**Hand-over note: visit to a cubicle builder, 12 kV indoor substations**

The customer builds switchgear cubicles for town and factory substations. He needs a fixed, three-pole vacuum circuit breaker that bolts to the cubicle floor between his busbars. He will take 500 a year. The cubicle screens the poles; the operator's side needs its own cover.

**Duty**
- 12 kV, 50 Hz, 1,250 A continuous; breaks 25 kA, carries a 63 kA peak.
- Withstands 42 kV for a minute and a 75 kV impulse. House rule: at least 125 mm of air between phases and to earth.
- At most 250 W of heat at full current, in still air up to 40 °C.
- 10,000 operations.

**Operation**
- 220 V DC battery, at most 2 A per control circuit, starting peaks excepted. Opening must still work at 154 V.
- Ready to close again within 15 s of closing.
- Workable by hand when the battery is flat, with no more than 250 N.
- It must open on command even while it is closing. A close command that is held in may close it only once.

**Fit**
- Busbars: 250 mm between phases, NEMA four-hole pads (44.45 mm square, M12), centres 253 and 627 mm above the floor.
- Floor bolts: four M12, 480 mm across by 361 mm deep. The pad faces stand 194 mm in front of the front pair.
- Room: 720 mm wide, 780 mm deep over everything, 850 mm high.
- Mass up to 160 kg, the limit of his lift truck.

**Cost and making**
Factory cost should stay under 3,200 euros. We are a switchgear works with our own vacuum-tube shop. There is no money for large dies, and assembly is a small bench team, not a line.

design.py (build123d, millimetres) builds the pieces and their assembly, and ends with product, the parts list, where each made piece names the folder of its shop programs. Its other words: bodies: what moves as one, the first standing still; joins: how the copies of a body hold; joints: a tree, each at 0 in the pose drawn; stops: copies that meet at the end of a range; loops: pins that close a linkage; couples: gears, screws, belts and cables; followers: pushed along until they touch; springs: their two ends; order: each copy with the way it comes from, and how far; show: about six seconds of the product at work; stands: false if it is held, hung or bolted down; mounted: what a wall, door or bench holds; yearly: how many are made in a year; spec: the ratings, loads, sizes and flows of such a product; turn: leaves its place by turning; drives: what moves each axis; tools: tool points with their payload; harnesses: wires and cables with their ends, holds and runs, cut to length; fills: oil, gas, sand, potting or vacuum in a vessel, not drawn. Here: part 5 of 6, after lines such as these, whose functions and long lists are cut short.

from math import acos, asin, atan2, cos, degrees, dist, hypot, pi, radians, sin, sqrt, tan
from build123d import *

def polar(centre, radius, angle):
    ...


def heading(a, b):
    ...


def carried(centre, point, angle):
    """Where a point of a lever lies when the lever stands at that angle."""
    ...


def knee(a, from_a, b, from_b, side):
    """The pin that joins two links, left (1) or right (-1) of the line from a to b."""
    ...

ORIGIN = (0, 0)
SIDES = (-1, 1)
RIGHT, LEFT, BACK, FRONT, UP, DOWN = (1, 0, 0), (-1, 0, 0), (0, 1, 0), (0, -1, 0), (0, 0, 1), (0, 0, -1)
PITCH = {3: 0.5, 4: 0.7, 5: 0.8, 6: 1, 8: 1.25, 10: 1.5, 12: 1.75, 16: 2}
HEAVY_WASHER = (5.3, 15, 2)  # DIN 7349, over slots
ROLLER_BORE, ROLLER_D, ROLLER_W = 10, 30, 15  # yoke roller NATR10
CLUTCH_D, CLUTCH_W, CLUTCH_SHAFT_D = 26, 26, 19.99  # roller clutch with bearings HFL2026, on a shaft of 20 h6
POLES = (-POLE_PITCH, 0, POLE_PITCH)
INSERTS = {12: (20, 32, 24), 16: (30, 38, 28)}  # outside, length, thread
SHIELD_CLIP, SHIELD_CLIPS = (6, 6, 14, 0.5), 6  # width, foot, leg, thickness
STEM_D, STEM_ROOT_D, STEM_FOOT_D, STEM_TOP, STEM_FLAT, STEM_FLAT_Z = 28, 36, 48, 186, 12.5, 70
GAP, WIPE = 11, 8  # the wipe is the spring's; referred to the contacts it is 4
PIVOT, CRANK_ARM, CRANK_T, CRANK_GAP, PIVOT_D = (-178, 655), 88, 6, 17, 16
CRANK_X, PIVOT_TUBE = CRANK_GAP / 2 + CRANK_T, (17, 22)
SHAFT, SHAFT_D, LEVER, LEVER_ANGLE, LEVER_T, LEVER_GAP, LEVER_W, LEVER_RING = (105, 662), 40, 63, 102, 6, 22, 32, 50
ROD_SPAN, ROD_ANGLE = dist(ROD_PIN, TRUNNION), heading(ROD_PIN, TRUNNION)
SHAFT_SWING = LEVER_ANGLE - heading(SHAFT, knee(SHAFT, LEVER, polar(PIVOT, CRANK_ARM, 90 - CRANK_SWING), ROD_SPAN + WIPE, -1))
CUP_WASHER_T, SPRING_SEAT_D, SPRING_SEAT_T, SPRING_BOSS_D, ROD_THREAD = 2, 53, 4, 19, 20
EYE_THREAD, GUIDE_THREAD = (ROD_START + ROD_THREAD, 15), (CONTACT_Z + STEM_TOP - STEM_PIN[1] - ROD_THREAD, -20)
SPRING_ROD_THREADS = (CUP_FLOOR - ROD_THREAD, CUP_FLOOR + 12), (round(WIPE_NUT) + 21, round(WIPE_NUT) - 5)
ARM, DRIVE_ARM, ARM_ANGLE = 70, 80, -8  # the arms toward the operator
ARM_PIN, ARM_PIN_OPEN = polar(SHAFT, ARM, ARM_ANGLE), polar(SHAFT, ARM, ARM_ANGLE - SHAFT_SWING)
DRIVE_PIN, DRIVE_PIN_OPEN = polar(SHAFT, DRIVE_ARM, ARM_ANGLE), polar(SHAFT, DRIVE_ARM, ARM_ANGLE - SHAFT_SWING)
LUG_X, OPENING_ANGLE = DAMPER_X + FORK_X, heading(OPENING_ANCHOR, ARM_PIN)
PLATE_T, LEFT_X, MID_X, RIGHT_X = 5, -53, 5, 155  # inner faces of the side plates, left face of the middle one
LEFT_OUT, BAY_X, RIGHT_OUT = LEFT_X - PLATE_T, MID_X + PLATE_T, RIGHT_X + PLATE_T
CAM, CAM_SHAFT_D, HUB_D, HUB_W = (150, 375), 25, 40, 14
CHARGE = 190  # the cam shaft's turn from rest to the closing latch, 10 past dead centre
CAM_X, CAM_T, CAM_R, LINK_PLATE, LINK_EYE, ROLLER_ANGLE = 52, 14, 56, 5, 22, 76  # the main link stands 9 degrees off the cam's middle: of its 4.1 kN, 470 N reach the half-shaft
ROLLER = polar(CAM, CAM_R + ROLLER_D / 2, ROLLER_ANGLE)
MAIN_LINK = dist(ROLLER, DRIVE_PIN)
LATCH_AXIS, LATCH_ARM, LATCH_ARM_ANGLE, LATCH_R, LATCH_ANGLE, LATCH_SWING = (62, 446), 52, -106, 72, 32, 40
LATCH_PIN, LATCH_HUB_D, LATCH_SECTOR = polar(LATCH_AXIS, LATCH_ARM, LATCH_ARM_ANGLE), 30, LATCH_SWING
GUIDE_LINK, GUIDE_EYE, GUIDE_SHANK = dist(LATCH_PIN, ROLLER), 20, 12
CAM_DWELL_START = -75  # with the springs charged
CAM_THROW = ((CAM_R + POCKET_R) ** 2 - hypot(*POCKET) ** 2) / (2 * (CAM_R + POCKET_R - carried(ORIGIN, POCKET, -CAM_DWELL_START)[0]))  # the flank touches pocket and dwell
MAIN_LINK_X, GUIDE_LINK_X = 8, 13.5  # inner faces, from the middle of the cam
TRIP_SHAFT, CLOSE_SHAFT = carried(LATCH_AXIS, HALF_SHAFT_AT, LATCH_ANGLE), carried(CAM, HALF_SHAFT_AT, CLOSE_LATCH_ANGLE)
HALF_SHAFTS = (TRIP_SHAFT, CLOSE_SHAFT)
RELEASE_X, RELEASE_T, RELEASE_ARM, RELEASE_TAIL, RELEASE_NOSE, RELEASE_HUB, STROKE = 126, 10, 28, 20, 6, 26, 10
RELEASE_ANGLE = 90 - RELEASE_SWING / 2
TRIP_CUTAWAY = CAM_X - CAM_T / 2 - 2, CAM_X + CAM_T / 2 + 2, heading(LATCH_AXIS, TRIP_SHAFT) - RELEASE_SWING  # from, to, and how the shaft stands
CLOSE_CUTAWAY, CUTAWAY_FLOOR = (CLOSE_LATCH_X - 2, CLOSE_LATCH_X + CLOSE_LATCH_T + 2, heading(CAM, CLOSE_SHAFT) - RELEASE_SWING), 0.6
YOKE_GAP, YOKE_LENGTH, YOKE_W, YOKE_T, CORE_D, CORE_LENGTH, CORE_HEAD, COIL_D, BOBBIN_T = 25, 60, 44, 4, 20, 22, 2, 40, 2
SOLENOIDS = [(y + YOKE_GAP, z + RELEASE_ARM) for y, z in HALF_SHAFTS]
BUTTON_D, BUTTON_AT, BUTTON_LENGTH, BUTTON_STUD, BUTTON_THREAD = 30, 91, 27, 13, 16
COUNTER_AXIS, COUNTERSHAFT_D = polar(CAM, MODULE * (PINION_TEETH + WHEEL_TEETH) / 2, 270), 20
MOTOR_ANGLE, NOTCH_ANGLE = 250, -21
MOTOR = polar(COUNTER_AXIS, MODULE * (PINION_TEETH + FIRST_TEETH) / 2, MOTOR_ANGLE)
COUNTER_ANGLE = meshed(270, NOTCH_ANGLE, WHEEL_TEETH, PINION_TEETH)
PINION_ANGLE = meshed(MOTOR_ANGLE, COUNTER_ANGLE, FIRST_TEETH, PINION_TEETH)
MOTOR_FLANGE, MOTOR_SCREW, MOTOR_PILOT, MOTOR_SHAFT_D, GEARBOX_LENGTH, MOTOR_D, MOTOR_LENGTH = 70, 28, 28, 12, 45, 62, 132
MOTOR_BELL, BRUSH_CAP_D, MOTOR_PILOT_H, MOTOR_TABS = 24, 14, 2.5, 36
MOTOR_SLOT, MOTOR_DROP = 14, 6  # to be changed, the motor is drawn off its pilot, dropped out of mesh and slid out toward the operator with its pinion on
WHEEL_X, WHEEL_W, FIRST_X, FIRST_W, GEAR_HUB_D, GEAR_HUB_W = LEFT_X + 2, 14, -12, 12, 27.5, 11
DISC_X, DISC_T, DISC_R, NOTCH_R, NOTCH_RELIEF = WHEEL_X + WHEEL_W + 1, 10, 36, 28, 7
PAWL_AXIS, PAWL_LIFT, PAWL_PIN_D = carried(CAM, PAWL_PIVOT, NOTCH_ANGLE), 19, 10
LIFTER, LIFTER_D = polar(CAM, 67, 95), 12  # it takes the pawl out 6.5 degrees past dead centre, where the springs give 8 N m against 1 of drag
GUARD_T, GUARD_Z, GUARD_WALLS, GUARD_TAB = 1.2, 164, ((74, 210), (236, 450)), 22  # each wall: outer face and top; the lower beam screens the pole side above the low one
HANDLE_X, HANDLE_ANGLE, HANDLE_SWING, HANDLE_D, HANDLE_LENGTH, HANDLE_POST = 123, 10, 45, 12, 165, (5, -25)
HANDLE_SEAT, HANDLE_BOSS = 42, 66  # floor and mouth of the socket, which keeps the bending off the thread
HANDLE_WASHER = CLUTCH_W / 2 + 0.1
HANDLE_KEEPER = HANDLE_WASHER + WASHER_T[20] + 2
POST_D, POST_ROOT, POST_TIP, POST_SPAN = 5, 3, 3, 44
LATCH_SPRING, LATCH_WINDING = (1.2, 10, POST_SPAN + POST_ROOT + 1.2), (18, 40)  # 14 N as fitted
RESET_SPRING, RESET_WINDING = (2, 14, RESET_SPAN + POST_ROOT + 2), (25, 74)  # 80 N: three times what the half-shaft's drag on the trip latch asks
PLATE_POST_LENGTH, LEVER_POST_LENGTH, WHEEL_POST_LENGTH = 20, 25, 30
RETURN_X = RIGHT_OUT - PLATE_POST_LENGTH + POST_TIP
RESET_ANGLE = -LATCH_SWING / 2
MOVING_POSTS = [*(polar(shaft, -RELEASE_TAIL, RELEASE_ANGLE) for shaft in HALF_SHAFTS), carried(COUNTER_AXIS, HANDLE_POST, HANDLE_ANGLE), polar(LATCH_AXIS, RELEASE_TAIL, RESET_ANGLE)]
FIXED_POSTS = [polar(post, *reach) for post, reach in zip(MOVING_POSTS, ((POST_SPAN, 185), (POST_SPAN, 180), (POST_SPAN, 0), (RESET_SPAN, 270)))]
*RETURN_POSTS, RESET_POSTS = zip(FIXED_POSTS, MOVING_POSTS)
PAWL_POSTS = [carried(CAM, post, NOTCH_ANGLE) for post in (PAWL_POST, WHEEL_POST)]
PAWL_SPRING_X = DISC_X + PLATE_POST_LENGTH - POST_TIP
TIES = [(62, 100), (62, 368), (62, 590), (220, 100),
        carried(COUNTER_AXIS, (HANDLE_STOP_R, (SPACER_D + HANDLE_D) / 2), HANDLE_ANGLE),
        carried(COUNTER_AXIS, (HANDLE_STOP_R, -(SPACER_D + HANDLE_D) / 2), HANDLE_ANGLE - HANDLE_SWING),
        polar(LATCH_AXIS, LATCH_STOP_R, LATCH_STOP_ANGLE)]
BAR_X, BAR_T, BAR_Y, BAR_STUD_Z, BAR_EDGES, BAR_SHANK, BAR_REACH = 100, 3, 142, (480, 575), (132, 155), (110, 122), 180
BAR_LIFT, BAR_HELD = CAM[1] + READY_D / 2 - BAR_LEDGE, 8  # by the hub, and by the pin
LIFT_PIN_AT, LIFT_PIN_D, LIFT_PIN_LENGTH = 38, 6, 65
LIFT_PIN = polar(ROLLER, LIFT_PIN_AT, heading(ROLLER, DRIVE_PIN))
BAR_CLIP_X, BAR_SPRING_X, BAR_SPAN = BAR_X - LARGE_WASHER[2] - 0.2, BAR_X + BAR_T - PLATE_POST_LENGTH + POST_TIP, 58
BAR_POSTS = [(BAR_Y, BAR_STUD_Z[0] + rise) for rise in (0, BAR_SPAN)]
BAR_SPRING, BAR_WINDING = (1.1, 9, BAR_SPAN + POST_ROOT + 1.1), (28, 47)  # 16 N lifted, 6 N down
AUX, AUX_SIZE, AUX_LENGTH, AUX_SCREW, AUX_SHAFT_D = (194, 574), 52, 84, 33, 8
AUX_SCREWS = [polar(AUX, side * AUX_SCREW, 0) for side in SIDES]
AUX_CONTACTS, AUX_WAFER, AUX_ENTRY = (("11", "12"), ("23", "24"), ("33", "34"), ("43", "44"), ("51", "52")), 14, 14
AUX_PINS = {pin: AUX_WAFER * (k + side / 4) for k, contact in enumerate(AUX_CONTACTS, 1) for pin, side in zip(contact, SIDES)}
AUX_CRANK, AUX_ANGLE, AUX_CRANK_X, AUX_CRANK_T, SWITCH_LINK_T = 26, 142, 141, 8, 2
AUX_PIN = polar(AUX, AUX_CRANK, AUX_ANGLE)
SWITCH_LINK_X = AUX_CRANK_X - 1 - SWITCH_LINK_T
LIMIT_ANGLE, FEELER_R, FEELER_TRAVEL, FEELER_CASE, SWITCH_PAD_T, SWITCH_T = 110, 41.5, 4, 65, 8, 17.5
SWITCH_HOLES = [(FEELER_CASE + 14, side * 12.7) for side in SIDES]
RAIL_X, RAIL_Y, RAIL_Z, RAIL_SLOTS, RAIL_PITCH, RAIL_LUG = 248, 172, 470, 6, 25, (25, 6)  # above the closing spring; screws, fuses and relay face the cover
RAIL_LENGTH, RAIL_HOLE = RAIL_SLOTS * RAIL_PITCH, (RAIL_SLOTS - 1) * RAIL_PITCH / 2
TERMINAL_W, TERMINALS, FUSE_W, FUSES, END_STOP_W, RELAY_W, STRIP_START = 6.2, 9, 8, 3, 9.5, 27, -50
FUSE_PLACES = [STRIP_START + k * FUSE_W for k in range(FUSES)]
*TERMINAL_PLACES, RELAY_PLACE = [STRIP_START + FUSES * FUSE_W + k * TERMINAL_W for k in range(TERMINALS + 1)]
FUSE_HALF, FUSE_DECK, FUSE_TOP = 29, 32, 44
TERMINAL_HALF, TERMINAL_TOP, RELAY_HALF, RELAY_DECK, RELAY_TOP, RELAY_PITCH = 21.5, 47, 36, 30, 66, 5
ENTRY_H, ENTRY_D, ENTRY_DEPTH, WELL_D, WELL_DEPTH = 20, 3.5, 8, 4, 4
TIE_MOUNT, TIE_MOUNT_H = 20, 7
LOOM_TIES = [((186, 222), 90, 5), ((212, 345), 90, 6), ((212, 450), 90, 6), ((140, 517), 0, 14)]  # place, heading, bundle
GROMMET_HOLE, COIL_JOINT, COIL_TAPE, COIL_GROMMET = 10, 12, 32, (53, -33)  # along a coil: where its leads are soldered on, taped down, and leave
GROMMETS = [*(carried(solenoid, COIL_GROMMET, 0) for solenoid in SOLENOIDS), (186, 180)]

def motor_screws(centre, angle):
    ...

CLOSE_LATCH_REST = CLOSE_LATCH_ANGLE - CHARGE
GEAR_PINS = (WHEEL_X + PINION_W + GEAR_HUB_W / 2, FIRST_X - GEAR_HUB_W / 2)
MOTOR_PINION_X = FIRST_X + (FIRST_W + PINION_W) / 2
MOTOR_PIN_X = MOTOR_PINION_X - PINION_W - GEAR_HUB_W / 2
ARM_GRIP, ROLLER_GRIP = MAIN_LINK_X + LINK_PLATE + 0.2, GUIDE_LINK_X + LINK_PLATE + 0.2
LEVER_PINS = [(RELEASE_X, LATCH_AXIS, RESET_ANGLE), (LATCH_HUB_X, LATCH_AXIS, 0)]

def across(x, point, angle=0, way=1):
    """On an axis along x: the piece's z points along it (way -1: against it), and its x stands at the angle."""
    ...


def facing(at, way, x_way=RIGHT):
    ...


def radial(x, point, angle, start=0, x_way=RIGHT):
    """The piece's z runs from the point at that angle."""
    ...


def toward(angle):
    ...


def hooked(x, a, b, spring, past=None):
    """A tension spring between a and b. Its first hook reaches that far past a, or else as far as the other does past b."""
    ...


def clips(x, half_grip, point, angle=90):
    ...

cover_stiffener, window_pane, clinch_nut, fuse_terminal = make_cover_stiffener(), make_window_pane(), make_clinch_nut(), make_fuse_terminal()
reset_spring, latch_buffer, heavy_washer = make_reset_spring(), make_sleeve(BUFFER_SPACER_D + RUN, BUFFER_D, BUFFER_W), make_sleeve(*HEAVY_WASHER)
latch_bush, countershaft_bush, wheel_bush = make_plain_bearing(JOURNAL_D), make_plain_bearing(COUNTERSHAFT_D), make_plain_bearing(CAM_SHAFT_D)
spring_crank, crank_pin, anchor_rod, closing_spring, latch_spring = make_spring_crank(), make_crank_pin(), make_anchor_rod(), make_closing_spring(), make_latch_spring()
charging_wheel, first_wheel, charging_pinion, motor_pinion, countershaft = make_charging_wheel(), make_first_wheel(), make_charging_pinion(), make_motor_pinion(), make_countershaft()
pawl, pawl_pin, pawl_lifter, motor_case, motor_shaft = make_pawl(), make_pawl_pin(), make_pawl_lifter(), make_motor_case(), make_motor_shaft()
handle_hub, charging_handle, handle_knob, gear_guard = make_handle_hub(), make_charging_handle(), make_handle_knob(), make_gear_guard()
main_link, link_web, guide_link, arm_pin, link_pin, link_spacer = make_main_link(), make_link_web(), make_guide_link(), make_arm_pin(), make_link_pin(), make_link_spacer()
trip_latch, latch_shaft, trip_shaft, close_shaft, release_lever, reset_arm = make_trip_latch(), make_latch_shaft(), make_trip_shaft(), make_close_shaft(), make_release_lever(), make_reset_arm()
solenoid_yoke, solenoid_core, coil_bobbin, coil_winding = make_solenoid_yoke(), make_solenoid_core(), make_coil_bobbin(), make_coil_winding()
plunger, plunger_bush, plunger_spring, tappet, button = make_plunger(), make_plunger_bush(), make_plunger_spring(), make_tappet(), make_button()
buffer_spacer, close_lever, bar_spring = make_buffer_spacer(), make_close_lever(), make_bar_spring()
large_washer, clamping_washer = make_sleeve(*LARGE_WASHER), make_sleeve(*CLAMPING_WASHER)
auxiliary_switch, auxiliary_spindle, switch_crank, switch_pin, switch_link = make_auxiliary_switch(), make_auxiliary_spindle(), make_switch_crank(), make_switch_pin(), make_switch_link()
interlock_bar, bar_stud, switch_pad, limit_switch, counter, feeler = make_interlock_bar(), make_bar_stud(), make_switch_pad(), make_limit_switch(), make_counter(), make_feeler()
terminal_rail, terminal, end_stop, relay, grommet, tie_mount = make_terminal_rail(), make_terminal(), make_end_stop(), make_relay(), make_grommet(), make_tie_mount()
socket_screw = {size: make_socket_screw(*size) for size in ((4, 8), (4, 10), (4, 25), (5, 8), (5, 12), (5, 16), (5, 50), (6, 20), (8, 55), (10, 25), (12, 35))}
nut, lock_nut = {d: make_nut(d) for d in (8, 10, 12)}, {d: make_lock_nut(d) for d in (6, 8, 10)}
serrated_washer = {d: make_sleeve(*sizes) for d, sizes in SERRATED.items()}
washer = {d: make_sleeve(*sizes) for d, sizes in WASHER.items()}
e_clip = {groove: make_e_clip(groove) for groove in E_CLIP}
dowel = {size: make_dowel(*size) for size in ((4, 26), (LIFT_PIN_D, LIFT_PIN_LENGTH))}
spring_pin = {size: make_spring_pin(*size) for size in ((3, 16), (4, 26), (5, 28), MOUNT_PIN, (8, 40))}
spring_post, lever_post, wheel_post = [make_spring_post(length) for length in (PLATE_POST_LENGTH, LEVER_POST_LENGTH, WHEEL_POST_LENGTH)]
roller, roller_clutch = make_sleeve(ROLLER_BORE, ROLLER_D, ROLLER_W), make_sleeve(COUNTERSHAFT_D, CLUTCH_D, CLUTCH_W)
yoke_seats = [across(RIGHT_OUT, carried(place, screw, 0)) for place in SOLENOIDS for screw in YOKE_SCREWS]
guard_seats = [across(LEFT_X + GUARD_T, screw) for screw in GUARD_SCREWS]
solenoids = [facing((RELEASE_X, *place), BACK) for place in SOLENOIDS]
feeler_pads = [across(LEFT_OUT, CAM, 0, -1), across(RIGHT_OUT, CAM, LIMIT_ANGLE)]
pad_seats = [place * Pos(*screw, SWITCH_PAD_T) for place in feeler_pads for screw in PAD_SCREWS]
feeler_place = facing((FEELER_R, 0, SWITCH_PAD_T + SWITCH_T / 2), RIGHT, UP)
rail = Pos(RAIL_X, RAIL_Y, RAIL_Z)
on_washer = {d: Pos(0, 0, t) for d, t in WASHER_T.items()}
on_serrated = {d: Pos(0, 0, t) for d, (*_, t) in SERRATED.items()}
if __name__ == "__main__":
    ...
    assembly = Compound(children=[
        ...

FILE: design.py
        across(WHEEL_X, CAM, NOTCH_ANGLE) * charging_wheel,  # Charging wheel-1
        across(WHEEL_X, CAM) * wheel_bush,  # Wheel bush-1
        across(DISC_X, PAWL_AXIS, NOTCH_ANGLE) * pawl,  # Pawl-1
        across(WHEEL_X + WHEEL_W, PAWL_AXIS) * pawl_pin,  # Pawl pin-1
        across(DISC_X + DISC_T + 0.2, PAWL_AXIS, 90) * e_clip[8],  # Pawl clip-1
        across(DISC_X, PAWL_POSTS[0]) * spring_post,  # Pawl post-1
        across(PAWL_SPRING_X + POST_TIP - WHEEL_POST_LENGTH, PAWL_POSTS[1]) * wheel_post,  # Wheel post-1
        hooked(PAWL_SPRING_X, *PAWL_POSTS, LATCH_SPRING) * latch_spring,  # Pawl spring-1
        across(MID_X, LIFTER, 0, -1) * pawl_lifter,  # Pawl lifter-1
        across(BAY_X, LIFTER) * lock_nut[8],  # Lifter nut-1
        across(0, COUNTER_AXIS, COUNTER_ANGLE) * countershaft,  # Countershaft-1
        across(WHEEL_X, COUNTER_AXIS, COUNTER_ANGLE) * charging_pinion,  # Charging pinion-1
        across(FIRST_X + FIRST_W, COUNTER_AXIS, COUNTER_ANGLE, -1) * first_wheel,  # First wheel-1
        *[radial(x, COUNTER_AXIS, COUNTER_ANGLE + 90, -14) * spring_pin[5, 28] for x in GEAR_PINS],  # Gear pin
        across(BAY_X, MOTOR, MOTOR_ANGLE, -1) * motor_case,  # Motor case-1
        across(BAY_X, MOTOR, PINION_ANGLE, -1) * motor_shaft,  # Motor shaft-1
        across(MOTOR_PINION_X, MOTOR, PINION_ANGLE, -1) * motor_pinion,  # Motor pinion-1
        radial(MOTOR_PIN_X, MOTOR, PINION_ANGLE + 90, -13) * spring_pin[4, 26],  # Motor pin-1
        *[across(BAY_X + GEARBOX_LENGTH, screw) * socket_screw[5, 50] for screw in motor_screws(MOTOR, MOTOR_ANGLE)],  # Motor screw
        Pos(0, 0, GUARD_Z) * gear_guard,  # Gear guard-1
        *[seat * washer[5] for seat in guard_seats],  # Guard washer
        *[seat * on_washer[5] * socket_screw[5, 8] for seat in guard_seats],  # Guard screw
        across(HANDLE_X - CLUTCH_W / 2, COUNTER_AXIS, HANDLE_ANGLE) * handle_hub,  # Handle hub-1
        across(HANDLE_X - CLUTCH_W / 2, COUNTER_AXIS) * roller_clutch,  # Handle clutch-1
        *[place * washer[20] for place in clips(HANDLE_X, HANDLE_WASHER, COUNTER_AXIS)],  # Handle washer
        *[radial(HANDLE_X + side * HANDLE_KEEPER, COUNTER_AXIS, COUNTER_ANGLE + 90, -13) * spring_pin[4, 26] for side in SIDES],  # Handle keeper
        radial(HANDLE_X, COUNTER_AXIS, HANDLE_ANGLE) * charging_handle,  # Charging handle-1
        radial(HANDLE_X, COUNTER_AXIS, HANDLE_ANGLE, HANDLE_LENGTH) * handle_knob,  # Handle knob-1

        *[across(CAM_X + offset, ROLLER, heading(ROLLER, DRIVE_PIN)) * main_link for offset in (-MAIN_LINK_X - LINK_PLATE, MAIN_LINK_X)],  # Main link
        radial(CAM_X, ROLLER, heading(ROLLER, DRIVE_PIN), MAIN_LINK / 2) * link_web,  # Link web-1
        across(CAM_X - MAIN_LINK_X - LINK_PLATE, LIFT_PIN) * dowel[LIFT_PIN_D, LIFT_PIN_LENGTH],  # Lift pin-1
        *[across(CAM_X + offset, LATCH_PIN, heading(LATCH_PIN, ROLLER)) * guide_link for offset in (-GUIDE_LINK_X - LINK_PLATE, GUIDE_LINK_X)],  # Guide link
        across(CAM_X - ROLLER_W / 2, ROLLER) * roller,  # Cam roller-1
        across(CAM_X, DRIVE_PIN) * arm_pin,  # Arm pin-1
        *[place * e_clip[8] for place in clips(CAM_X, ARM_GRIP, DRIVE_PIN, 180)],  # Arm pin clip
        *[across(CAM_X, point) * link_pin for point in (ROLLER, LATCH_PIN)],  # Link pin
        *[place * e_clip[8] for point, angle in ((ROLLER, 180), (LATCH_PIN, 0)) for place in clips(CAM_X, ROLLER_GRIP, point, angle)],  # Link pin clip
        *[place * link_spacer for place in clips(CAM_X, CAM_T / 2 + 0.1, LATCH_PIN)],  # Link spacer
        across(CAM_X - CAM_T / 2, LATCH_AXIS) * trip_latch,  # Trip latch-1
        across(0, LATCH_AXIS) * latch_shaft,  # Latch shaft-1
        across(0, TRIP_SHAFT, TRIP_CUTAWAY[2]) * trip_shaft,  # Trip shaft-1
        across(0, CLOSE_SHAFT, CLOSE_CUTAWAY[2]) * close_shaft,  # Close shaft-1
        across(RELEASE_X - RELEASE_T / 2, TRIP_SHAFT, RELEASE_ANGLE) * release_lever,  # Release lever-1
        across(RELEASE_X - RELEASE_T / 2, CLOSE_SHAFT, RELEASE_ANGLE) * close_lever,  # Close lever-1
        across(RELEASE_X - RELEASE_T / 2, LATCH_AXIS, RESET_ANGLE) * reset_arm,  # Reset arm-1
        *[radial(x, axis, angle + 90, -13) * spring_pin[4, 26] for x, axis, angle in LEVER_PINS],  # Lever pin
        *[radial(RELEASE_X, shaft, RELEASE_ANGLE + 90, -13) * spring_pin[4, 26] for shaft in HALF_SHAFTS],  # Release pin
        *[across(RETURN_X + POST_TIP - LEVER_POST_LENGTH, post) * lever_post for post in MOVING_POSTS],  # Lever post
        *[across(RIGHT_OUT, post, 0, -1) * spring_post for post in FIXED_POSTS],  # Plate post
        *[hooked(RETURN_X, *ends, LATCH_SPRING) * latch_spring for ends in RETURN_POSTS],  # Return spring
        hooked(RETURN_X, *RESET_POSTS, RESET_SPRING) * reset_spring,  # Reset spring-1

        *[place * solenoid_yoke for place in solenoids],  # Solenoid yoke
        *[place * solenoid_core for place in solenoids],  # Solenoid core
        *[place * Pos(0, 0, YOKE_T) * coil_bobbin for place in solenoids],  # Coil bobbin
        *[place * Pos(0, 0, YOKE_T + BOBBIN_T) * coil_winding for place in solenoids],  # Coil winding
        *[place * plunger for place in solenoids],  # Plunger
        *[place * Pos(0, 0, YOKE_LENGTH - YOKE_T) * plunger_bush for place in solenoids],  # Plunger bush
        *[place * Pos(0, 0, YOKE_LENGTH) * plunger_spring for place in solenoids],  # Plunger spring
        *[place * tappet for place in solenoids],  # Tappet
        *[place * facing((0, 0, -CORE_HEAD), DOWN) * e_clip[5] for place in solenoids],  # Plunger clip
        solenoids[0] * Pos(0, 0, BUTTON_AT) * button,  # Trip button-1
        solenoids[1] * Pos(0, 0, BUTTON_AT) * button,  # Close button-1
        *[seat * serrated_washer[4] for seat in yoke_seats],  # Yoke washer
        *[seat * on_serrated[4] * socket_screw[4, 10] for seat in yoke_seats],  # Yoke screw

        across(RIGHT_OUT, AUX) * auxiliary_switch,  # Auxiliary switch-1
        across(RIGHT_OUT, AUX, AUX_ANGLE) * auxiliary_spindle,  # Auxiliary spindle-1
        *[across(RIGHT_OUT + 3, place) * socket_screw[5, 8] for place in AUX_SCREWS],  # Auxiliary screw
        across(AUX_CRANK_X, AUX, AUX_ANGLE) * switch_crank,  # Switch crank-1
        radial(AUX_CRANK_X + AUX_CRANK_T / 2, AUX, AUX_ANGLE + 90, -8) * spring_pin[3, 16],  # Spindle pin-1
        *[across(AUX_CRANK_X, point, 0, -1) * switch_pin for point in (ARM_PIN, AUX_PIN)],  # Switch pin
        *[across(SWITCH_LINK_X - 0.2, point, 180, -1) * e_clip[6] for point in (ARM_PIN, AUX_PIN)],  # Switch pin clip
        across(SWITCH_LINK_X, AUX_PIN) * switch_link,  # Switch link-1
        across(BAR_X, (0, BAR_LIFT)) * interlock_bar,  # Interlock bar-1
        *[across(RIGHT_X, (BAR_Y, z), 0, -1) * bar_stud for z in BAR_STUD_Z],  # Bar stud
        *[across(RIGHT_OUT, (BAR_Y, z)) * socket_screw[5, 12] for z in BAR_STUD_Z],  # Bar stud screw
        *[across(BAR_CLIP_X + 0.1, (BAR_Y, z)) * large_washer for z in BAR_STUD_Z],  # Bar washer
        *[across(BAR_CLIP_X, (BAR_Y, z), 180, -1) * e_clip[5] for z in BAR_STUD_Z],  # Bar clip
        across(BAR_X + BAR_T, BAR_POSTS[1], 0, -1) * spring_post,  # Bar post-1
        hooked(BAR_SPRING_X, *BAR_POSTS, BAR_SPRING) * bar_spring,  # Bar spring-1
        *[place * switch_pad for place in feeler_pads],  # Switch pad
        *[seat * heavy_washer for seat in pad_seats],  # Pad washer
        *[seat * Pos(0, 0, HEAVY_WASHER[2]) * socket_screw[5, 16] for seat in pad_seats],  # Pad screw
        feeler_pads[0] * Pos(0, 0, SWITCH_PAD_T) * counter,  # Counter-1
        feeler_pads[0] * feeler_place * feeler,  # Counter plunger-1
        feeler_pads[1] * Pos(0, 0, SWITCH_PAD_T) * limit_switch,  # Limit switch-1
        feeler_pads[1] * feeler_place * feeler,  # Limit plunger-1
        *[place * Pos(*hole, SWITCH_PAD_T + SWITCH_T) * socket_screw[4, 25] for place in feeler_pads for hole in SWITCH_HOLES],  # Switch screw
        rail * terminal_rail,  # Terminal rail-1
        *[rail * facing((0, 1, side * RAIL_HOLE), BACK) * socket_screw[5, 8] for side in SIDES],  # Rail screw
        *[rail * Pos(0, 0, z) * end_stop for z in (STRIP_START - END_STOP_W, RELAY_PLACE + RELAY_W)],  # End stop
        rail * Pos(0, 0, FUSE_PLACES[0]) * fuse_terminal,  # Motor fuse-1
        *[rail * Pos(0, 0, z) * fuse_terminal for z in FUSE_PLACES[1:]],  # Coil fuse
        *[rail * Pos(0, 0, z) * terminal for z in TERMINAL_PLACES[:-1]],  # Terminal block
        rail * Pos(0, 0, TERMINAL_PLACES[-1]) * terminal,  # Earth terminal-1
        rail * Pos(0, 0, RELAY_PLACE) * relay,  # Relay-1
        *[across(RIGHT_X, place) * grommet for place in GROMMETS],  # Grommet
        *[across(RIGHT_OUT, place, angle) * tie_mount for place, angle, _ in LOOM_TIES],  # Tie mount
    ])


# ================================================================ product
def copies(name, count, first=1):
    return [f"{name}-{k}" for k in range(first, first + count)]


def pair(name, k):
    """The k-th pair of copies."""
    return copies(name, 2, 2 * k - 1)


def each(k, *names):
    return [f"{name}-{k}" for name in names]


def made(material, finish, *names, **more):
    return {name: {"folder": name.lower().replace(" ", "_"), "material": material, "finish": finish, **more} for name in names}


def bought(what, *names, **more):
    return {name: {"bought": what, **more} for name in names}


def thread(d, start, end, male=False):
    ends = [(0, 0, z) if isinstance(z, (int, float)) else z for z in (start, end)]
    return {"male": male, "d": d, "pitch": PITCH[d], "from": ends[0], "to": ends[1]}


def joined(how, first, *others):
    return [[other, first, how] for other in others]


def hinge(name, on, x, point, span=None, moves=None, **more):
    return {"name": name, "type": "hinge", "on": on, "moves": moves or name, "at": [x, *point], "axis": RIGHT, **({"range": span} if span else {}), **more}


def slide(name, on, x, point, axis, span, moves=None, **more):
    return {"name": name, "type": "slide", "on": on, "moves": moves or name, "at": [x, *point], "axis": axis, "range": span, **more}


def stop(joint, at, *between):
    return {"joint": joint, "at": at, "between": between}


def follower(joint, way, *between):
    return {"joint": joint, "between": between, "toward": way}


def spring(copy, x, bodies, ends):
    return {"copy": copy, "from": [bodies[0], [x, *ends[0]]], "to": [bodies[1], [x, *ends[1]]]}


def put(way, travel, *items):
    """One step for each item, all from the same side."""
    return [{"put": [item] if isinstance(item, str) else item, "from": way, "travel": travel} for item in items]


def group(name, first, *steps):
    return {"group": name, "steps": [{"put": [first] if isinstance(first, str) else first}, *steps]}


def casting(name, body, insert_name, k):
    """A resin body is cast round its two inserts."""
    return group(f"{name} {k}", pair(insert_name, k), *put(RIGHT, 100, f"{body}-{k}"))


def cross_pin(copy, angle):
    """Driven through a hub that stands at that angle."""
    return put(toward(angle + 90), 42, copy)[0]


ORANGE, RED, WHITE, BLACK = "#e87c2e paint", "#b3231b paint", "#f2efe8 plastic", "#161618 paint"
YELLOW_ZINC, BLACKENED = "#cfc07c zinc", "blackened steel"
S235, S355, C45, CASE_STEEL, FREE_STEEL = "mild steel S235", "structural steel S355", "steel C45", "case-hardening steel 16MnCr5", "free-cutting steel 11SMnPb30"
PHASES = list(zip((1, 2, 3), "ABC", POLES))
BLOCKS = [(n, p, x + side * (CRANK_X - CRANK_T / 2)) for k, p, x in PHASES for n, side in zip((2 * k - 1, 2 * k), SIDES)]
RELEASES = ((1, "trip", "Trip"), (2, "close", "Close"))
RELEASE_LEVERS = {1: "Release lever-1", 2: "Close lever-1"}
RETURNED = ("trip shaft", "close shaft", "handle")
COVER_NUTS = {"Top rail": ["Cover nut-1"], "Left side plate": copies("Cover nut", 3, 2), "Right side plate": copies("Cover nut", 3, 5)}
TRIPPED = {"trip": STROKE, "trip latch": LATCH_SWING}
CONTACTS_PART = -degrees(WIPE / (LEVER * sin(radians(LEVER_ANGLE - ROD_ANGLE))))


def shaft_at(angle):
    """The main shaft at that angle: the contact springs give up their wipe before the contacts part."""
    wipe = WIPE * min(angle / CONTACTS_PART, 1)
    return {"main shaft": round(angle, 3), **{f"wipe {p}": round(wipe, 3) for _, p, _ in PHASES}}


def closing_at(turn):
    """The cam, that far past its latch, with the roller on its flank."""
    roller = knee(LATCH_PIN, GUIDE_LINK, polar(CAM, CAM_THROW, CAM_DWELL_START + turn), CAM_R - CAM_THROW + ROLLER_D / 2, 1)
    return {"release": turn, "trip latch": 0, **shaft_at(heading(SHAFT, knee(SHAFT, DRIVE_ARM, roller, MAIN_LINK, 1)) - ARM_ANGLE)}


OPEN = shaft_at(-SHAFT_SWING)


def shield_clips(k):
    return copies("Shield clip", SHIELD_CLIPS, SHIELD_CLIPS * (k - 1) + 1)


def interrupter_steps(k):
    lower_shield, upper_shield = pair("End shield", k)
    return [
        group(f"fixed end {k}", f"Fixed stem-{k}", *put(UP, 130, *each(k, "Fixed end plate", "Exhaust tube"), lower_shield, *each(k, "Getter", "Fixed contact"))),
        group(f"end cap {k}", f"Moving end plate-{k}", *put(DOWN, 80, upper_shield, f"Bellows-{k}")),
        group(f"moving end {k}", f"Moving stem-{k}", *put(DOWN, 20, f"Moving contact-{k}"), *put(UP, 160, f"Bellows shield-{k}", f"@end cap {k}")),
        group(f"shield {k}", f"Centre ring-{k}", *put(UP, 80, f"Main shield-{k}", shield_clips(k))),
        group(f"envelope {k}", f"@shield {k}", *[step for n, way in ((2 * k - 1, DOWN), (2 * k, UP)) for step in put(way, 80, *each(n, "Glass envelope", "Seal ring"))]),
        group(f"interrupter {k}", f"@envelope {k}", *put(DOWN, 110, f"@fixed end {k}"), *put(UP, 110, f"@moving end {k}"),
              *put(DOWN, 40, pair("Interrupter seat", k)[0]), *put(UP, 110, pair("Interrupter seat", k)[1], f"Guide bush-{k}")),
    ]


def pole_steps(k):
    """The pole is built on the bench, from its lower bracket up."""
    (left_plate, right_plate), (left_block, right_block) = pair("Crank plate", k), pair("Slide block", k)
    return [
        *interrupter_steps(k),
        *[casting("stay", "Stay rod", "Stay insert", n) for n in (2 * k - 1, 2 * k)],
        group(f"pole {k}", f"Lower bracket-{k}", *put(UP, 30, f"@interrupter {k}", f"@stay {2 * k - 1}", f"@stay {2 * k}"),
              *put(DOWN, 150, f"Stem washer-{k}", f"Stem bolt-{k}", pair("Stay screw", k)), *put(UP, 150, f"Upper bracket-{k}", pair("Stay screw", k + 3))),
        *put(FRONT, 60, f"@pole {k}"),
        *[step for n, side in ((k, -1), (k + 3, 1)) for step in (
            group(f"bracket bolt {n}", f"Bracket bolt-{n}", *put(BACK, 45, f"Bracket washer-{n}")), {"put": [f"@bracket bolt {n}"], "path": [[0, -39, 0], [0, 0, side * 100]]})],
        group(f"link {k}", f"Flexible link-{k}", *put(BACK, 20, f"Stem clamp-{k}"),
              *[{"put": pair(name, k), "path": [[0, -27, 0], [0, 0, -40]]} for name in ("Clamp washer", "Clamp bolt")], *put(RIGHT, 80, f"Nut plate-{k + 3}")),
        *put(UP, 100, f"@link {k}"), *put(DOWN, 100, f"Nut plate-{k}"), *put(RIGHT, 90, f"Pinch washer-{2 * k}", f"Pinch screw-{k}"), *put(LEFT, 40, f"Pinch washer-{2 * k - 1}", f"Pinch nut-{k}"),
        *put(FRONT, 50, [f"Centre screw-{k}", f"Centre screw-{k + 3}"]),
        group(f"guide rod {k}", f"Guide rod-{k}", *put(DOWN, 30, f"Stem locknut-{k}")),
        group(f"crank {k}", left_plate, *put(RIGHT, 20, f"Crank web-{k}", right_plate, right_block), *put(LEFT, 20, left_block)),
        *put(UP, 90, f"@guide rod {k}"), {"put": [f"@crank {k}"], "path": [[0, -11, 0], [0, 0, 130]]}, *put(UP, 90, pair("Pivot sleeve", k)), *put(RIGHT, 110, f"Pivot pin-{k}", f"Stem pin-{k}"),
        group(f"top plate {k}", f"Top plate-{k}", *put(UP, 20, f"Rod bush-{k}")),
        *put(UP, 50, pair("Stem pin clip", k), pair("Pivot lock screw", k), f"@top plate {k}", copies("Top plate washer", 4, 4 * k - 3), copies("Top plate screw", 4, 4 * k - 3)),
    ]


def pushrod_steps(k):
    back, front = toward(ROD_ANGLE), toward(ROD_ANGLE + 180)
    return [
        casting("rod body", "Pushrod", "Pushrod insert", k),
        group(f"eye {k}", f"Rod eye-{k}", *put(back, 40, *each(k, "Eye locknut", "Eye washer"))),
        group(f"pushrod {k}", f"@rod body {k}", *put(front, 30, f"@eye {k}"), *put(back, 130, *each(k, "Spring rod", "Cup washer", "Rod locknut", "Contact spring", "Spring seat"))),
        *put(LEFT if k == 3 else RIGHT, 42, f"Trunnion-{k}"), *put(toward(LEVER_ANGLE), 40, pair("Trunnion clip", k)),
        *put(front, 70, f"@pushrod {k}"), *put(back, 30, *each(k, "Wipe nut", "Wipe locknut")),
    ]


def solenoid_steps(k, name):
    return [
        group(f"coil {k}", f"Coil bobbin-{k}", {"put": [f"Coil winding-{k}"], "in_place": "wound"}),
        group(f"plunger {k}", f"Plunger-{k}", *put(FRONT, 20, f"Tappet-{k}")),
        group(f"solenoid {k}", f"Solenoid yoke-{k}", *put(LEFT, 45, f"@coil {k}"),
              *put(BACK, 75, *each(k, "Solenoid core", "Plunger bush"), f"@plunger {k}", f"Plunger spring-{k}", f"{name} button-1"), *put(LEFT, 20, f"Plunger clip-{k}")),
    ]


def bearing_steps(k, way):
    return put(way, 20, f"Cam housing-{k}", copies("Cam housing screw", 3, 3 * k - 2), each(k, "Cam bearing inner", "Cam bearing outer"))


FRAME_STEPS = [
    *[group(name.lower(), f"{name}-1", *put(FRONT, 10, nuts)) for name, nuts in COVER_NUTS.items()],
    {"put": ["Base channel-1"]},
    *put(UP, 60, ["Front angle-1", "Middle angle-1", "Rear angle-1"], "Base channel-2", "Earth pad-1", ["Left upright-1", "Right upright-1"], "Lower beam-1",
         copies("Upper upright", 2), "Upper beam-1", "@left side plate", "@right side plate", copies("Gusset", 2), "@top rail"),
    *put(BACK, 60, "Damper shelf-1", "Spring lug-1"), *put(LEFT, 20, copies("Rail lug", 2)),
    *put(RIGHT, 20, "Spring bracket-1"), *put(FRONT, 50, "Earth bolt-1"), *put(BACK, 40, "Earth washer-1", "Earth lock washer-1", "Earth nut-1"),
    *[step for k in range(1, 7) for step in (casting("post", "Post insulator", "Post insert", k), *put(FRONT, 30, f"@post {k}"), *put(BACK, 40, *each(k, "Post washer", "Post bolt")))],
]

SHAFT_STEPS = [
    *put(LEFT, 45, "Damper shim-1"), {"put": ["Damper body-1", "Damper piston-1"], "path": [[0, 0, 55], [0, -60, 0], [0, 0, 170]]}, *put(UP, 60, copies("Damper screw", 2)), *put(DOWN, 60, copies("Damper nut", 2)),
    group("main shaft", "Main shaft-1", *put(LEFT, 320, "Pole lever-3", "Damper lever-2", "Damper lever-1", "Pole lever-2", "Pole lever-1"), *put(RIGHT, 320, *copies("Pole lever", 3, 4)),
          *put(toward(ARM_ANGLE), 30, "Drive arm-1", "Switch arm-1", "Damper roller-1"), *put(RIGHT, 40, "Damper pin-1"), *put(LEFT, 25, "Switch pin-1"), *put(UP, 20, "Damper pin clip-1"),
          *[step for k, way, housing in ((1, LEFT, "Floating housing-1"), (2, RIGHT, "Shaft housing-1")) for step in put(way, 30, each(k, "Main bearing inner", "Main bearing outer"), housing)]),
    {"put": ["@main shaft"], "turn": {"at": [0, *SHAFT], "axis": RIGHT, "angle": 45}, "from": UP, "travel": 140},
    *[step for first, way in ((1, LEFT), (4, RIGHT)) for step in put(way, 30, *[copies(name, 3, first) for name in ("Housing washer", "Housing lock washer", "Housing bolt")])],
    # The opening spring is hooked on slack, and drawn up by the lower nut
    group("tension bolt", "Tension bolt-1", *put(toward(OPENING_ANGLE + 180), 100, *each(1, "Tension nut", "Tension washer"))),
    *put(toward(OPENING_ANGLE), 90, "@tension bolt"), *put(RIGHT, 30, "Opening spring-1"),
    *[{"put": [copy], "path": [[0, *polar(ORIGIN, -60, OPENING_ANGLE)], [0, 230, 0]]} for copy in each(2, "Tension washer", "Tension nut")],
]

MECHANISM_STEPS = [
    *[step for k, _, name in RELEASES for step in solenoid_steps(k, name)],
    group("charging wheel", "Charging wheel-1", *put(LEFT, 20, "Wheel bush-1"), *put(RIGHT, 30, "Pawl pin-1", "Wheel post-1", "Pawl-1", "Pawl post-1"),
          *put(DOWN, 20, "Pawl clip-1")),
    group("cam shaft", "Cam shaft-1", *put(BACK, 10, "Cam shaft key-1"), *put(RIGHT, 150, "Closing cam-1"), cross_pin("Cam shaft pin-3", -CHARGE), *put(RIGHT, 120, "Closing latch-1"),
          cross_pin("Cam shaft pin-4", CLOSE_LATCH_REST), *put(RIGHT, 30, "Charge flag-1", copies("Flag screw", 2))),
    group("handle", "Handle hub-1", *put(RIGHT, 20, "Handle clutch-1", "Lever post-3")),
    group("trip latch", "Latch shaft-1", *put(RIGHT, 130, "Trip latch-1"), cross_pin("Lever pin-2", 0), *put(RIGHT, 40, "Reset arm-1"), cross_pin("Lever pin-1", RESET_ANGLE), *put(RIGHT, 20, "Lever post-4"),
          *put(RIGHT, 45, "Link pin-2", "Link spacer-2"), *put(LEFT, 20, "Link spacer-1")),
    group("main link", "Main link-1", *put(RIGHT, 20, "Link web-1", "Main link-2"), *put(RIGHT, 30, "Lift pin-1")),
    group("interlock", "Interlock bar-1", *put(RIGHT, 25, copies("Bar stud", 2)), *put(LEFT, 25, "Bar post-1", copies("Bar washer", 2)), *put(BACK, 20, copies("Bar clip", 2)), *put(LEFT, 20, "Bar spring-1")),
    *[group(f"{word} shaft", f"{name} shaft-1", *put(RIGHT, 40, RELEASE_LEVERS[k]), cross_pin(f"Release pin-{k}", RELEASE_ANGLE), *put(RIGHT, 20, f"Lever post-{k}")) for k, word, name in RELEASES],
    group("left plate", "Left plate-1", *put(RIGHT, 20, "Countershaft bush-1"), *bearing_steps(1, LEFT), *put(LEFT, 20, "Warning plate-1")),
    group("right plate", "Right plate-1", *put(LEFT, 25, copies("Latch bush", 3, 4), copies("Plate post", 4), copies("Grommet", 3)), *bearing_steps(2, RIGHT),
          *put(RIGHT, 30, "Backstop housing-1", copies("Backstop screw", 3), "Backstop-1", ["Auxiliary switch-1", "Auxiliary spindle-1"], copies("Auxiliary screw", 2), copies("Tie mount", len(LOOM_TIES))),
          *put(LEFT, 25, "Switch crank-1"), cross_pin("Spindle pin-1", AUX_ANGLE), *put(LEFT, 25, "Switch pin-2"),
          *put(LEFT, 40, "@solenoid 1", "@solenoid 2"), *put(RIGHT, 20, copies("Yoke washer", 4), copies("Yoke screw", 4))),
    *[group(f"sheave {k}", f"Spring sheave-{k}", *put(RIGHT, 20, f"Sheave bearing-{k}")) for k in (1, 2)],
    group("latch stop", "Buffer spacer-1", *put(LEFT, 60, "Latch buffer-1")),
    group("mechanism", "Middle plate-1", *put(RIGHT, 20, copies("Latch bush", 3)), *put(LEFT, 20, "Countershaft bush-2", "Pawl lifter-1"), *put(RIGHT, 20, "Lifter nut-1"),
          *put(RIGHT, 30, "Sprag housing-1", copies("Sprag housing screw", 3), each(1, "Sprag bearing inner", "Sprag bearing outer")),
          *put(RIGHT, 110, "@cam shaft", "Countershaft-1"),
          *put(LEFT, 90, "First wheel-1"), cross_pin("Gear pin-2", COUNTER_ANGLE), *put(LEFT, 90, "Drive disc-1"), cross_pin("Cam shaft pin-2", NOTCH_ANGLE),
          *put(LEFT, 45, "Charging pinion-1"), cross_pin("Gear pin-1", COUNTER_ANGLE), *put(LEFT, 80, "@charging wheel"),
          {"put": ["Pawl spring-1"], "path": [[5, 0, 0], [0, 80, 0]]},
          cross_pin("Handle keeper-1", COUNTER_ANGLE), *put(RIGHT, 70, "Handle washer-1", "@handle", "Handle washer-2"), cross_pin("Handle keeper-2", COUNTER_ANGLE),
          *put(RIGHT, 12, "@trip latch"),
          *[{"put": [copy], "path": [[side * 10, 0, 0], [0, *polar(ORIGIN, 150, heading(ROLLER, LATCH_PIN))]]} for copy, side in zip(copies("Guide link", 2), SIDES)], *put(FRONT, 20, pair("Link pin clip", 2)),
          *put(UP, 120, "Cam roller-1", "@main link"), *put(RIGHT, 45, "Link pin-1"), *put(BACK, 20, pair("Link pin clip", 1)),
          *put(RIGHT, 110, "@interlock"), *put(RIGHT, 12, "@trip shaft", "@close shaft"),
          *put(RIGHT, 90, copies("Tie rod", len(TIES))), *put(RIGHT, 170, copies("Long spacer", len(TIES) - 1), "@latch stop"), *put(LEFT, 80, copies("Short spacer", len(TIES))),
          *put(LEFT, 70, "@left plate", *[copies(name, len(TIES)) for name in ("Tie washer", "Tie nut")]),
          *put(RIGHT, 60, "@right plate", *[copies(name, len(TIES), len(TIES) + 1) for name in ("Tie washer", "Tie nut")], copies("Bar stud screw", 2)),
          *put(RIGHT, 285, "Anchor rod-1"), *put(BACK, 30, copies("Anchor keeper", 2)), *put(FRONT, 100, *copies("Return spring", 2)), *put(BACK, 100, "Return spring-3"),
          {"put": ["Reset spring-1"], "path": [[0, 12, 0], [-40, 0, 0]]},
          *[step for k, pin, way in ((1, 1, LEFT), (2, 5, RIGHT)) for step in (
              *put(way, 60, f"Spring crank-{k}"), cross_pin(f"Cam shaft pin-{pin}", 270), *put(way, 20, f"Crank pin-{k}", f"@sheave {k}"), *put(BACK, 20, f"Sheave clip-{k}"),
              *put(way, 20, f"Switch pad-{k}", pair("Pad washer", k), pair("Pad screw", k)))],
          *put(LEFT, 40, ["Counter-1", "Counter plunger-1"], pair("Switch screw", 1), "Closing spring-1"),
          *put(RIGHT, 40, ["Limit switch-1", "Limit plunger-1"], pair("Switch screw", 2), "Closing spring-2"),
          # The closing springs are hooked on slack, and the draw bolts pull their anchor down to the end of its slots
          *put(DOWN, 75, copies("Draw washer", 2), copies("Draw bolt", 2))),
    *put(BACK, 220, "@mechanism"), *put(FRONT, 40, copies("Mount washer", 4), copies("Mount bolt", 4)), *put(BACK, 25, copies("Mount washer", 4, 5), copies("Mount nut", 4)),
    *put(FRONT, 20, copies("Mount pin", 2)),
    # Motor and guard go in, and come out, with the mechanism in the frame
    group("motor", ["Motor case-1", "Motor shaft-1"], *put(LEFT, 35, "Motor pinion-1"), cross_pin("Motor pin-1", PINION_ANGLE)),
    {"put": ["@motor"], "path": [[MOTOR_PILOT_H + 0.2, 0, 0], [0, *polar(ORIGIN, MOTOR_DROP, MOTOR_ANGLE)], [0, *polar(ORIGIN, 190, MOTOR_ANGLE + 90)]]},
    *[{"put": pair("Motor screw", k), "path": [[52, 0, 0], [0, *polar(ORIGIN, side * 9, MOTOR_ANGLE)], [0, *polar(ORIGIN, 190, MOTOR_ANGLE + 90)]]} for k, side in enumerate(SIDES, 1)],
    {"put": ["Gear guard-1"], "path": [[2, 0, 0], [0, 0, -30], [0, 200, 0]]}, *put(RIGHT, 20, copies("Guard washer", 2), copies("Guard screw", 2)),
    *put(LEFT, 40, "Arm pin-1"), *put(BACK, 25, copies("Arm pin clip", 2)), *put(LEFT, 20, "Switch link-1"), *put(BACK, 20, copies("Switch pin clip", 2)),
]

# Supplies, each 220 V DC from the cubicle; they come through the cable hole to the terminals, of which 1 to 3 hold the fuses:
#   1, 4   motor, 0.6 A: through the limit switch, which opens once the springs are charged; 11 then reports "charged"
#   2, 5   close command, 1.5 A for 50 ms: through the anti-pumping relay, the limit switch's second pole (made when charged) and a break contact
#          of the auxiliary switch to the close coil; a make contact picks the relay up, and it holds itself while the command lasts
#   3, 6   trip command, 1.5 A for 50 ms: through a make contact of the auxiliary switch to the trip coil
#   7, 8 report "closed" and 9, 10 "open"; 12 earths the motor. The frame, earthed at its M12 stud, bonds the rail by its screws, and plates, yokes and cover by serrated washers.
# Two wires that share a clamp share a twin ferrule.
STRIP_Z, RELAY_Z = RAIL_Z + (STRIP_START + RELAY_PLACE) / 2, RAIL_Z + RELAY_PLACE + RELAY_W / 2
STRIP_ENTRIES = [*((FUSE_HALF, z + FUSE_W / 2) for z in FUSE_PLACES), *((TERMINAL_HALF, z + TERMINAL_W / 2) for z in TERMINAL_PLACES)]
AUX_FACE = AUX[0] - AUX_SIZE / 2
CONTROL_WIRE, LEAD = "1 mm2 black 600 V", "0.5 mm2 black 600 V"

def under_coil(k, along):
    """Where the leads lie against a winding."""
    return [RELEASE_X, *carried(SOLENOIDS[k - 1], (along, -COIL_D / 2 - 1), 0)]


LOOM = {
    "name": "Control loom",
    "after": "Switch pin clip-2",
    "ends": {
        "strip": {"on": "Terminal block-3", "by": "ferrule", "at": [RAIL_X - TERMINAL_HALF, RAIL_Y + ENTRY_H, STRIP_Z], "out": LEFT, "row": UP,
                  "pins": {str(k): [RAIL_X - half, RAIL_Y + ENTRY_H, RAIL_Z + z] for k, (half, z) in enumerate(STRIP_ENTRIES, 1)}},
        "relay": {"on": "Relay-1", "by": "ferrule", "at": [RAIL_X - RELAY_HALF, RAIL_Y + ENTRY_H, RELAY_Z], "out": LEFT, "row": UP, "pitch": RELAY_PITCH},  # common, break, make, coil, coil
        "aux": {"on": "Auxiliary switch-1", "by": "ferrule", "at": [RIGHT_OUT + AUX_LENGTH / 2, AUX_FACE, AUX[1] + AUX_ENTRY], "out": FRONT, "row": RIGHT,
                "pins": {pin: [RIGHT_OUT + along, AUX_FACE, AUX[1] + AUX_ENTRY] for pin, along in AUX_PINS.items()}},
        "limit": {"on": "Limit switch-1", "by": "spade 4.8", "at": [RIGHT_OUT + SWITCH_PAD_T + SWITCH_T / 2, *polar(CAM, FEELER_CASE + 24, LIMIT_ANGLE)],
                  "out": toward(LIMIT_ANGLE), "row": toward(LIMIT_ANGLE + 90), "pitch": 8},  # common, break and make of each pole
        "motor": {"on": "Motor case-1", "by": "spade 4.8", "at": [BAY_X + MOTOR_LENGTH - MOTOR_BELL / 2, *polar(MOTOR, MOTOR_TABS, MOTOR_ANGLE + 90)], "out": toward(MOTOR_ANGLE + 90), "row": RIGHT, "pitch": 8},
        **{word: {"on": f"Coil winding-{k}", "by": "solder", "at": under_coil(k, COIL_JOINT), "out": BACK, "row": RIGHT, "pitch": 4} for k, word, _ in RELEASES},
    },
    "holds": {
        **{f"t{k}": {"tie": f"Tie mount-{k}", "at": [RIGHT_OUT + TIE_MOUNT_H + bundle / 2, *place], "along": toward(angle)} for k, (place, angle, bundle) in enumerate(LOOM_TIES, 1)},
        **{f"g{k}": {"by": f"Grommet-{k}", "at": [RIGHT_X + PLATE_T / 2, *place], "along": RIGHT} for k, place in enumerate(GROMMETS, 1)},
        **{f"{word} tape": {"by": "tape", "on": f"Coil winding-{k}", "at": under_coil(k, COIL_TAPE), "along": BACK} for k, word, _ in RELEASES},
    },
    "runs": [
        ["strip", 125, "t4"], ["relay", 75, "t4"], ["t4", 95, "aux"], ["t4", 72, "limit"], ["motor", 40, "g3", 50, "t1", 130, "t2", 107, "t3", 115, "t4"],
        ["trip", 20, "trip tape", 46, "g1", 81, "t4"], ["close", 20, "close tape", 46, "g2", 52, "t2"],
    ],
    "wires": [
        ["motor +", "strip.1", "limit.1", CONTROL_WIRE, 0.6], ["motor run", "limit.2", "motor.1", LEAD, 0.6], ["motor -", "motor.2", "strip.4", LEAD, 0.6],
        ["PE", "motor.3", "strip.12", "1 mm2 green-yellow 600 V"], ["charged", "limit.3", "strip.11", CONTROL_WIRE, 0.1],
        ["close +", "strip.2", "relay.1", CONTROL_WIRE, 1.5], ["close free", "relay.2", "limit.4", CONTROL_WIRE, 1.5], ["close ready", "limit.6", "aux.11", CONTROL_WIRE, 1.5],
        ["close coil", "aux.12", "close.1", LEAD, 1.5], ["close -", "close.2", "strip.5", LEAD, 1.5],
        ["close +", "relay.1", "aux.23", CONTROL_WIRE, 0.1], ["relay coil", "aux.24", "relay.4", CONTROL_WIRE, 0.1], ["relay coil", "aux.24", "relay.3", CONTROL_WIRE, 0.1], ["close -", "relay.5", "strip.5", CONTROL_WIRE, 0.1],
        ["trip +", "strip.3", "aux.33", CONTROL_WIRE, 1.5], ["trip coil", "aux.34", "trip.1", LEAD, 1.5], ["trip -", "trip.2", "strip.6", LEAD, 1.5],
        *[[net, f"strip.{k}", f"aux.{pin}", CONTROL_WIRE, 2] for k, (net, pin) in enumerate((("closed +", 43), ("closed", 44), ("open +", 51), ("open", 52)), 7)],
    ],
}

product = {
    "name": "Indoor fixed vacuum circuit breaker, 12 kV 1250 A",
    "yearly": 500,
    "pieces": {
        **made(S235, ORANGE, "Base channel", "Front angle", "Middle angle", "Rear angle", "Left side plate", "Right side plate", "Gusset", "Lower beam", "Upper beam", "Top rail",
               "Left upright", "Right upright", "Upper upright", "Damper shelf", "Spring lug", "Spring bracket", "Rail lug", "Earth pad"),
        **made("steel DC01", ORANGE, "Cover", "Cover stiffener"),
        **made("steel DC01", BLACK, "Gear guard"),
        **made("PC", "clear", "Window pane"),
        **made("cast epoxy", WHITE, "Post insulator", "Stay rod", "Pushrod"),
        **made("brass C360", "brass", "Post insert", "Tappet"),
        **made("brass C360", "brass", "Stay insert", "Pushrod insert", folder="rod_insert", threads=[thread(12, 0, INSERTS[12][2])]),
        **made("aluminium A356", RED, "Lower bracket", "Upper bracket"),
        **made("aluminium 6061-T6", RED, "Interrupter seat"),
        **made("borosilicate glass 8250", "clear", "Glass envelope"),  # a sealing grade that expands nearly as Kovar does
        **made("nickel alloy Kovar", "steel", "Centre ring", "Seal ring", "Shield clip"),
        **made("copper OFHC", "copper", "Main shield", "Fixed stem"),
        **made("copper OFHC", "copper", "Exhaust tube", set=True),
        **made("copper OFHC", "copper", "Moving stem", threads=[thread(12, STEM_TOP, STEM_TOP - ROD_THREAD - 5)]),
        **made("copper-chromium contact", "copper", "Fixed contact", "Moving contact"),
        **made("stainless steel 304L", "stainless steel", "Fixed end plate", "Moving end plate", "End shield", "Bellows shield"),
        **made("stainless steel 316L", "stainless steel", "Bellows"),
        **made("PBT-GF30 V0", "white plastic", "Guide bush"),
        **made("acetal (POM)", "white plastic", "Rod bush", flexible=True),
        **made("copper ETP", "copper", "Stem clamp"),
        **made("bronze CuAl10", "bronze", "Slide block"),
        **made("laminated busbar copper", "copper", "Flexible link"),
        **made(S235, YELLOW_ZINC, "Nut plate", "Top plate", "Cup washer", "Shaft housing", "Floating housing", "Damper shim", "Solenoid yoke", "Switch crank", "Switch pad"),
        **made(S355, YELLOW_ZINC, "Crank plate", "Crank web", "Main shaft", "Pole lever", "Damper lever", "Drive arm", "Switch arm", "Interlock bar"),
        **made(C45, YELLOW_ZINC, "Pivot pin", "Rod pin"),
        **made("alloy steel 42CrMo4", YELLOW_ZINC, "Stem pin", "Trunnion"),
        **made("alloy steel 42CrMo4", YELLOW_ZINC, "Guide rod", threads=[thread(12, *GUIDE_THREAD, True)]),
        **made(C45, YELLOW_ZINC, "Rod eye", threads=[thread(12, *EYE_THREAD, True)]),
        **made(C45, YELLOW_ZINC, "Spring rod", threads=[thread(12, *ends, True) for ends in SPRING_ROD_THREADS]),
        **made(FREE_STEEL, YELLOW_ZINC, "Pivot sleeve", "Spring seat", "Switch pin", "Bar stud"),
        **made(S235, YELLOW_ZINC, "Solenoid core", set=True),
        **made(FREE_STEEL, YELLOW_ZINC, "Plunger", threads=[thread(8, BUTTON_AT + BUTTON_STUD, BUTTON_AT, True)]),
        **made(S235, BLACK, "Left plate", "Middle plate", "Right plate"),
        **made(FREE_STEEL, BLACKENED, "Short spacer", "Long spacer", "Buffer spacer", "Link spacer", "Cam housing", "Sprag housing", "Backstop housing"),
        **made(S355, BLACKENED, "Main link", "Link web", "Guide link", "Release lever", "Close lever", "Reset arm"),
        **made(C45, BLACKENED, "Spring crank", "Pawl lifter"),
        **made(C45, BLACKENED, "Handle hub", threads=[thread(10, (HANDLE_SEAT, 0, CLUTCH_W / 2), (HANDLE_SEAT - 19, 0, CLUTCH_W / 2))]),
        **made("alloy steel 42CrMo4", BLACKENED, "Anchor rod", "Cam shaft", "Latch shaft", "Trip shaft", "Close shaft", "Spring sheave", "Damper pin", "Pawl pin", "Charging wheel", "First wheel", "Charging pinion", "Motor pinion"),
        **made("alloy steel 42CrMo4", YELLOW_ZINC, "Charging handle", threads=[thread(10, HANDLE_SEAT - 16, HANDLE_SEAT, True), thread(8, HANDLE_LENGTH + 12, HANDLE_LENGTH, True)]),
        **made(CASE_STEEL, BLACKENED, "Closing cam", "Closing latch", "Trip latch", "Countershaft", "Crank pin", "Arm pin", "Link pin"),
        **made(CASE_STEEL, "steel", "Drive disc", "Pawl"),
        **made("spring steel", BLACKENED, "Contact spring", "Opening spring", "Closing spring", "Reset spring", "Plunger spring", "Bar spring"),
        **made("spring steel", BLACKENED, "Return spring", "Pawl spring", folder="latch_spring"),
        **made("steel DC01", "yellow paint", "Charge flag"),
        **made("steel DC01", "white paint", "Switch link"),
        **made("PA6 cast", "black plastic", "Coil bobbin"),
        **made("copper winding", "copper", "Coil winding"),
        **made("acetal (POM)", "red plastic", "Trip button", folder="button", threads=[thread(8, 0, BUTTON_THREAD)]),
        **made("acetal (POM)", "green plastic", "Close button", folder="button", threads=[thread(8, 0, BUTTON_THREAD)]),

        **bought("gear motor 220 V DC 70 W, 90 rpm, 4.5 N m, with output freewheel", "Motor case", finish=BLACK, grams=2100),
        **bought("gear motor 220 V DC 70 W, 90 rpm, 4.5 N m, with output freewheel", "Motor shaft", finish="steel", grams=55),
        **bought("oil damper 30 x 10 stroke, flanged, with return spring", "Damper body", finish=BLACKENED, grams=380),
        **bought("oil damper 30 x 10 stroke, flanged, with return spring", "Damper piston", finish="chrome", grams=55),
        **bought("rotary auxiliary switch 3 NO 2 NC 220 V 10 A", "Auxiliary switch", finish="black plastic", grams=290),
        **bought("rotary auxiliary switch 3 NO 2 NC 220 V 10 A", "Auxiliary spindle", finish="steel", grams=20),
        **bought("plunger limit switch, 2 changeover, 250 V DC 3 A", "Limit switch", finish="black plastic", grams=50),
        **bought("plunger limit switch, 2 changeover, 250 V DC 3 A", "Limit plunger", finish="steel", grams=10),
        **bought("mechanical stroke counter, 5 digits", "Counter", finish="black plastic", grams=60),
        **bought("mechanical stroke counter, 5 digits", "Counter plunger", finish="steel", grams=10),
        **bought("DIN rail 35 x 7.5 x 150", "Terminal rail", finish="zinc steel", material="steel", grams=55),
        **bought("screw terminal block 4 mm2 800 V", "Terminal block", finish="grey plastic", material="PA6 V0", grams=9),
        **bought("green-yellow earth terminal block 4 mm2, its foot clamps the rail", "Earth terminal", finish="#9ab82e plastic", material="PA6 V0", grams=20),
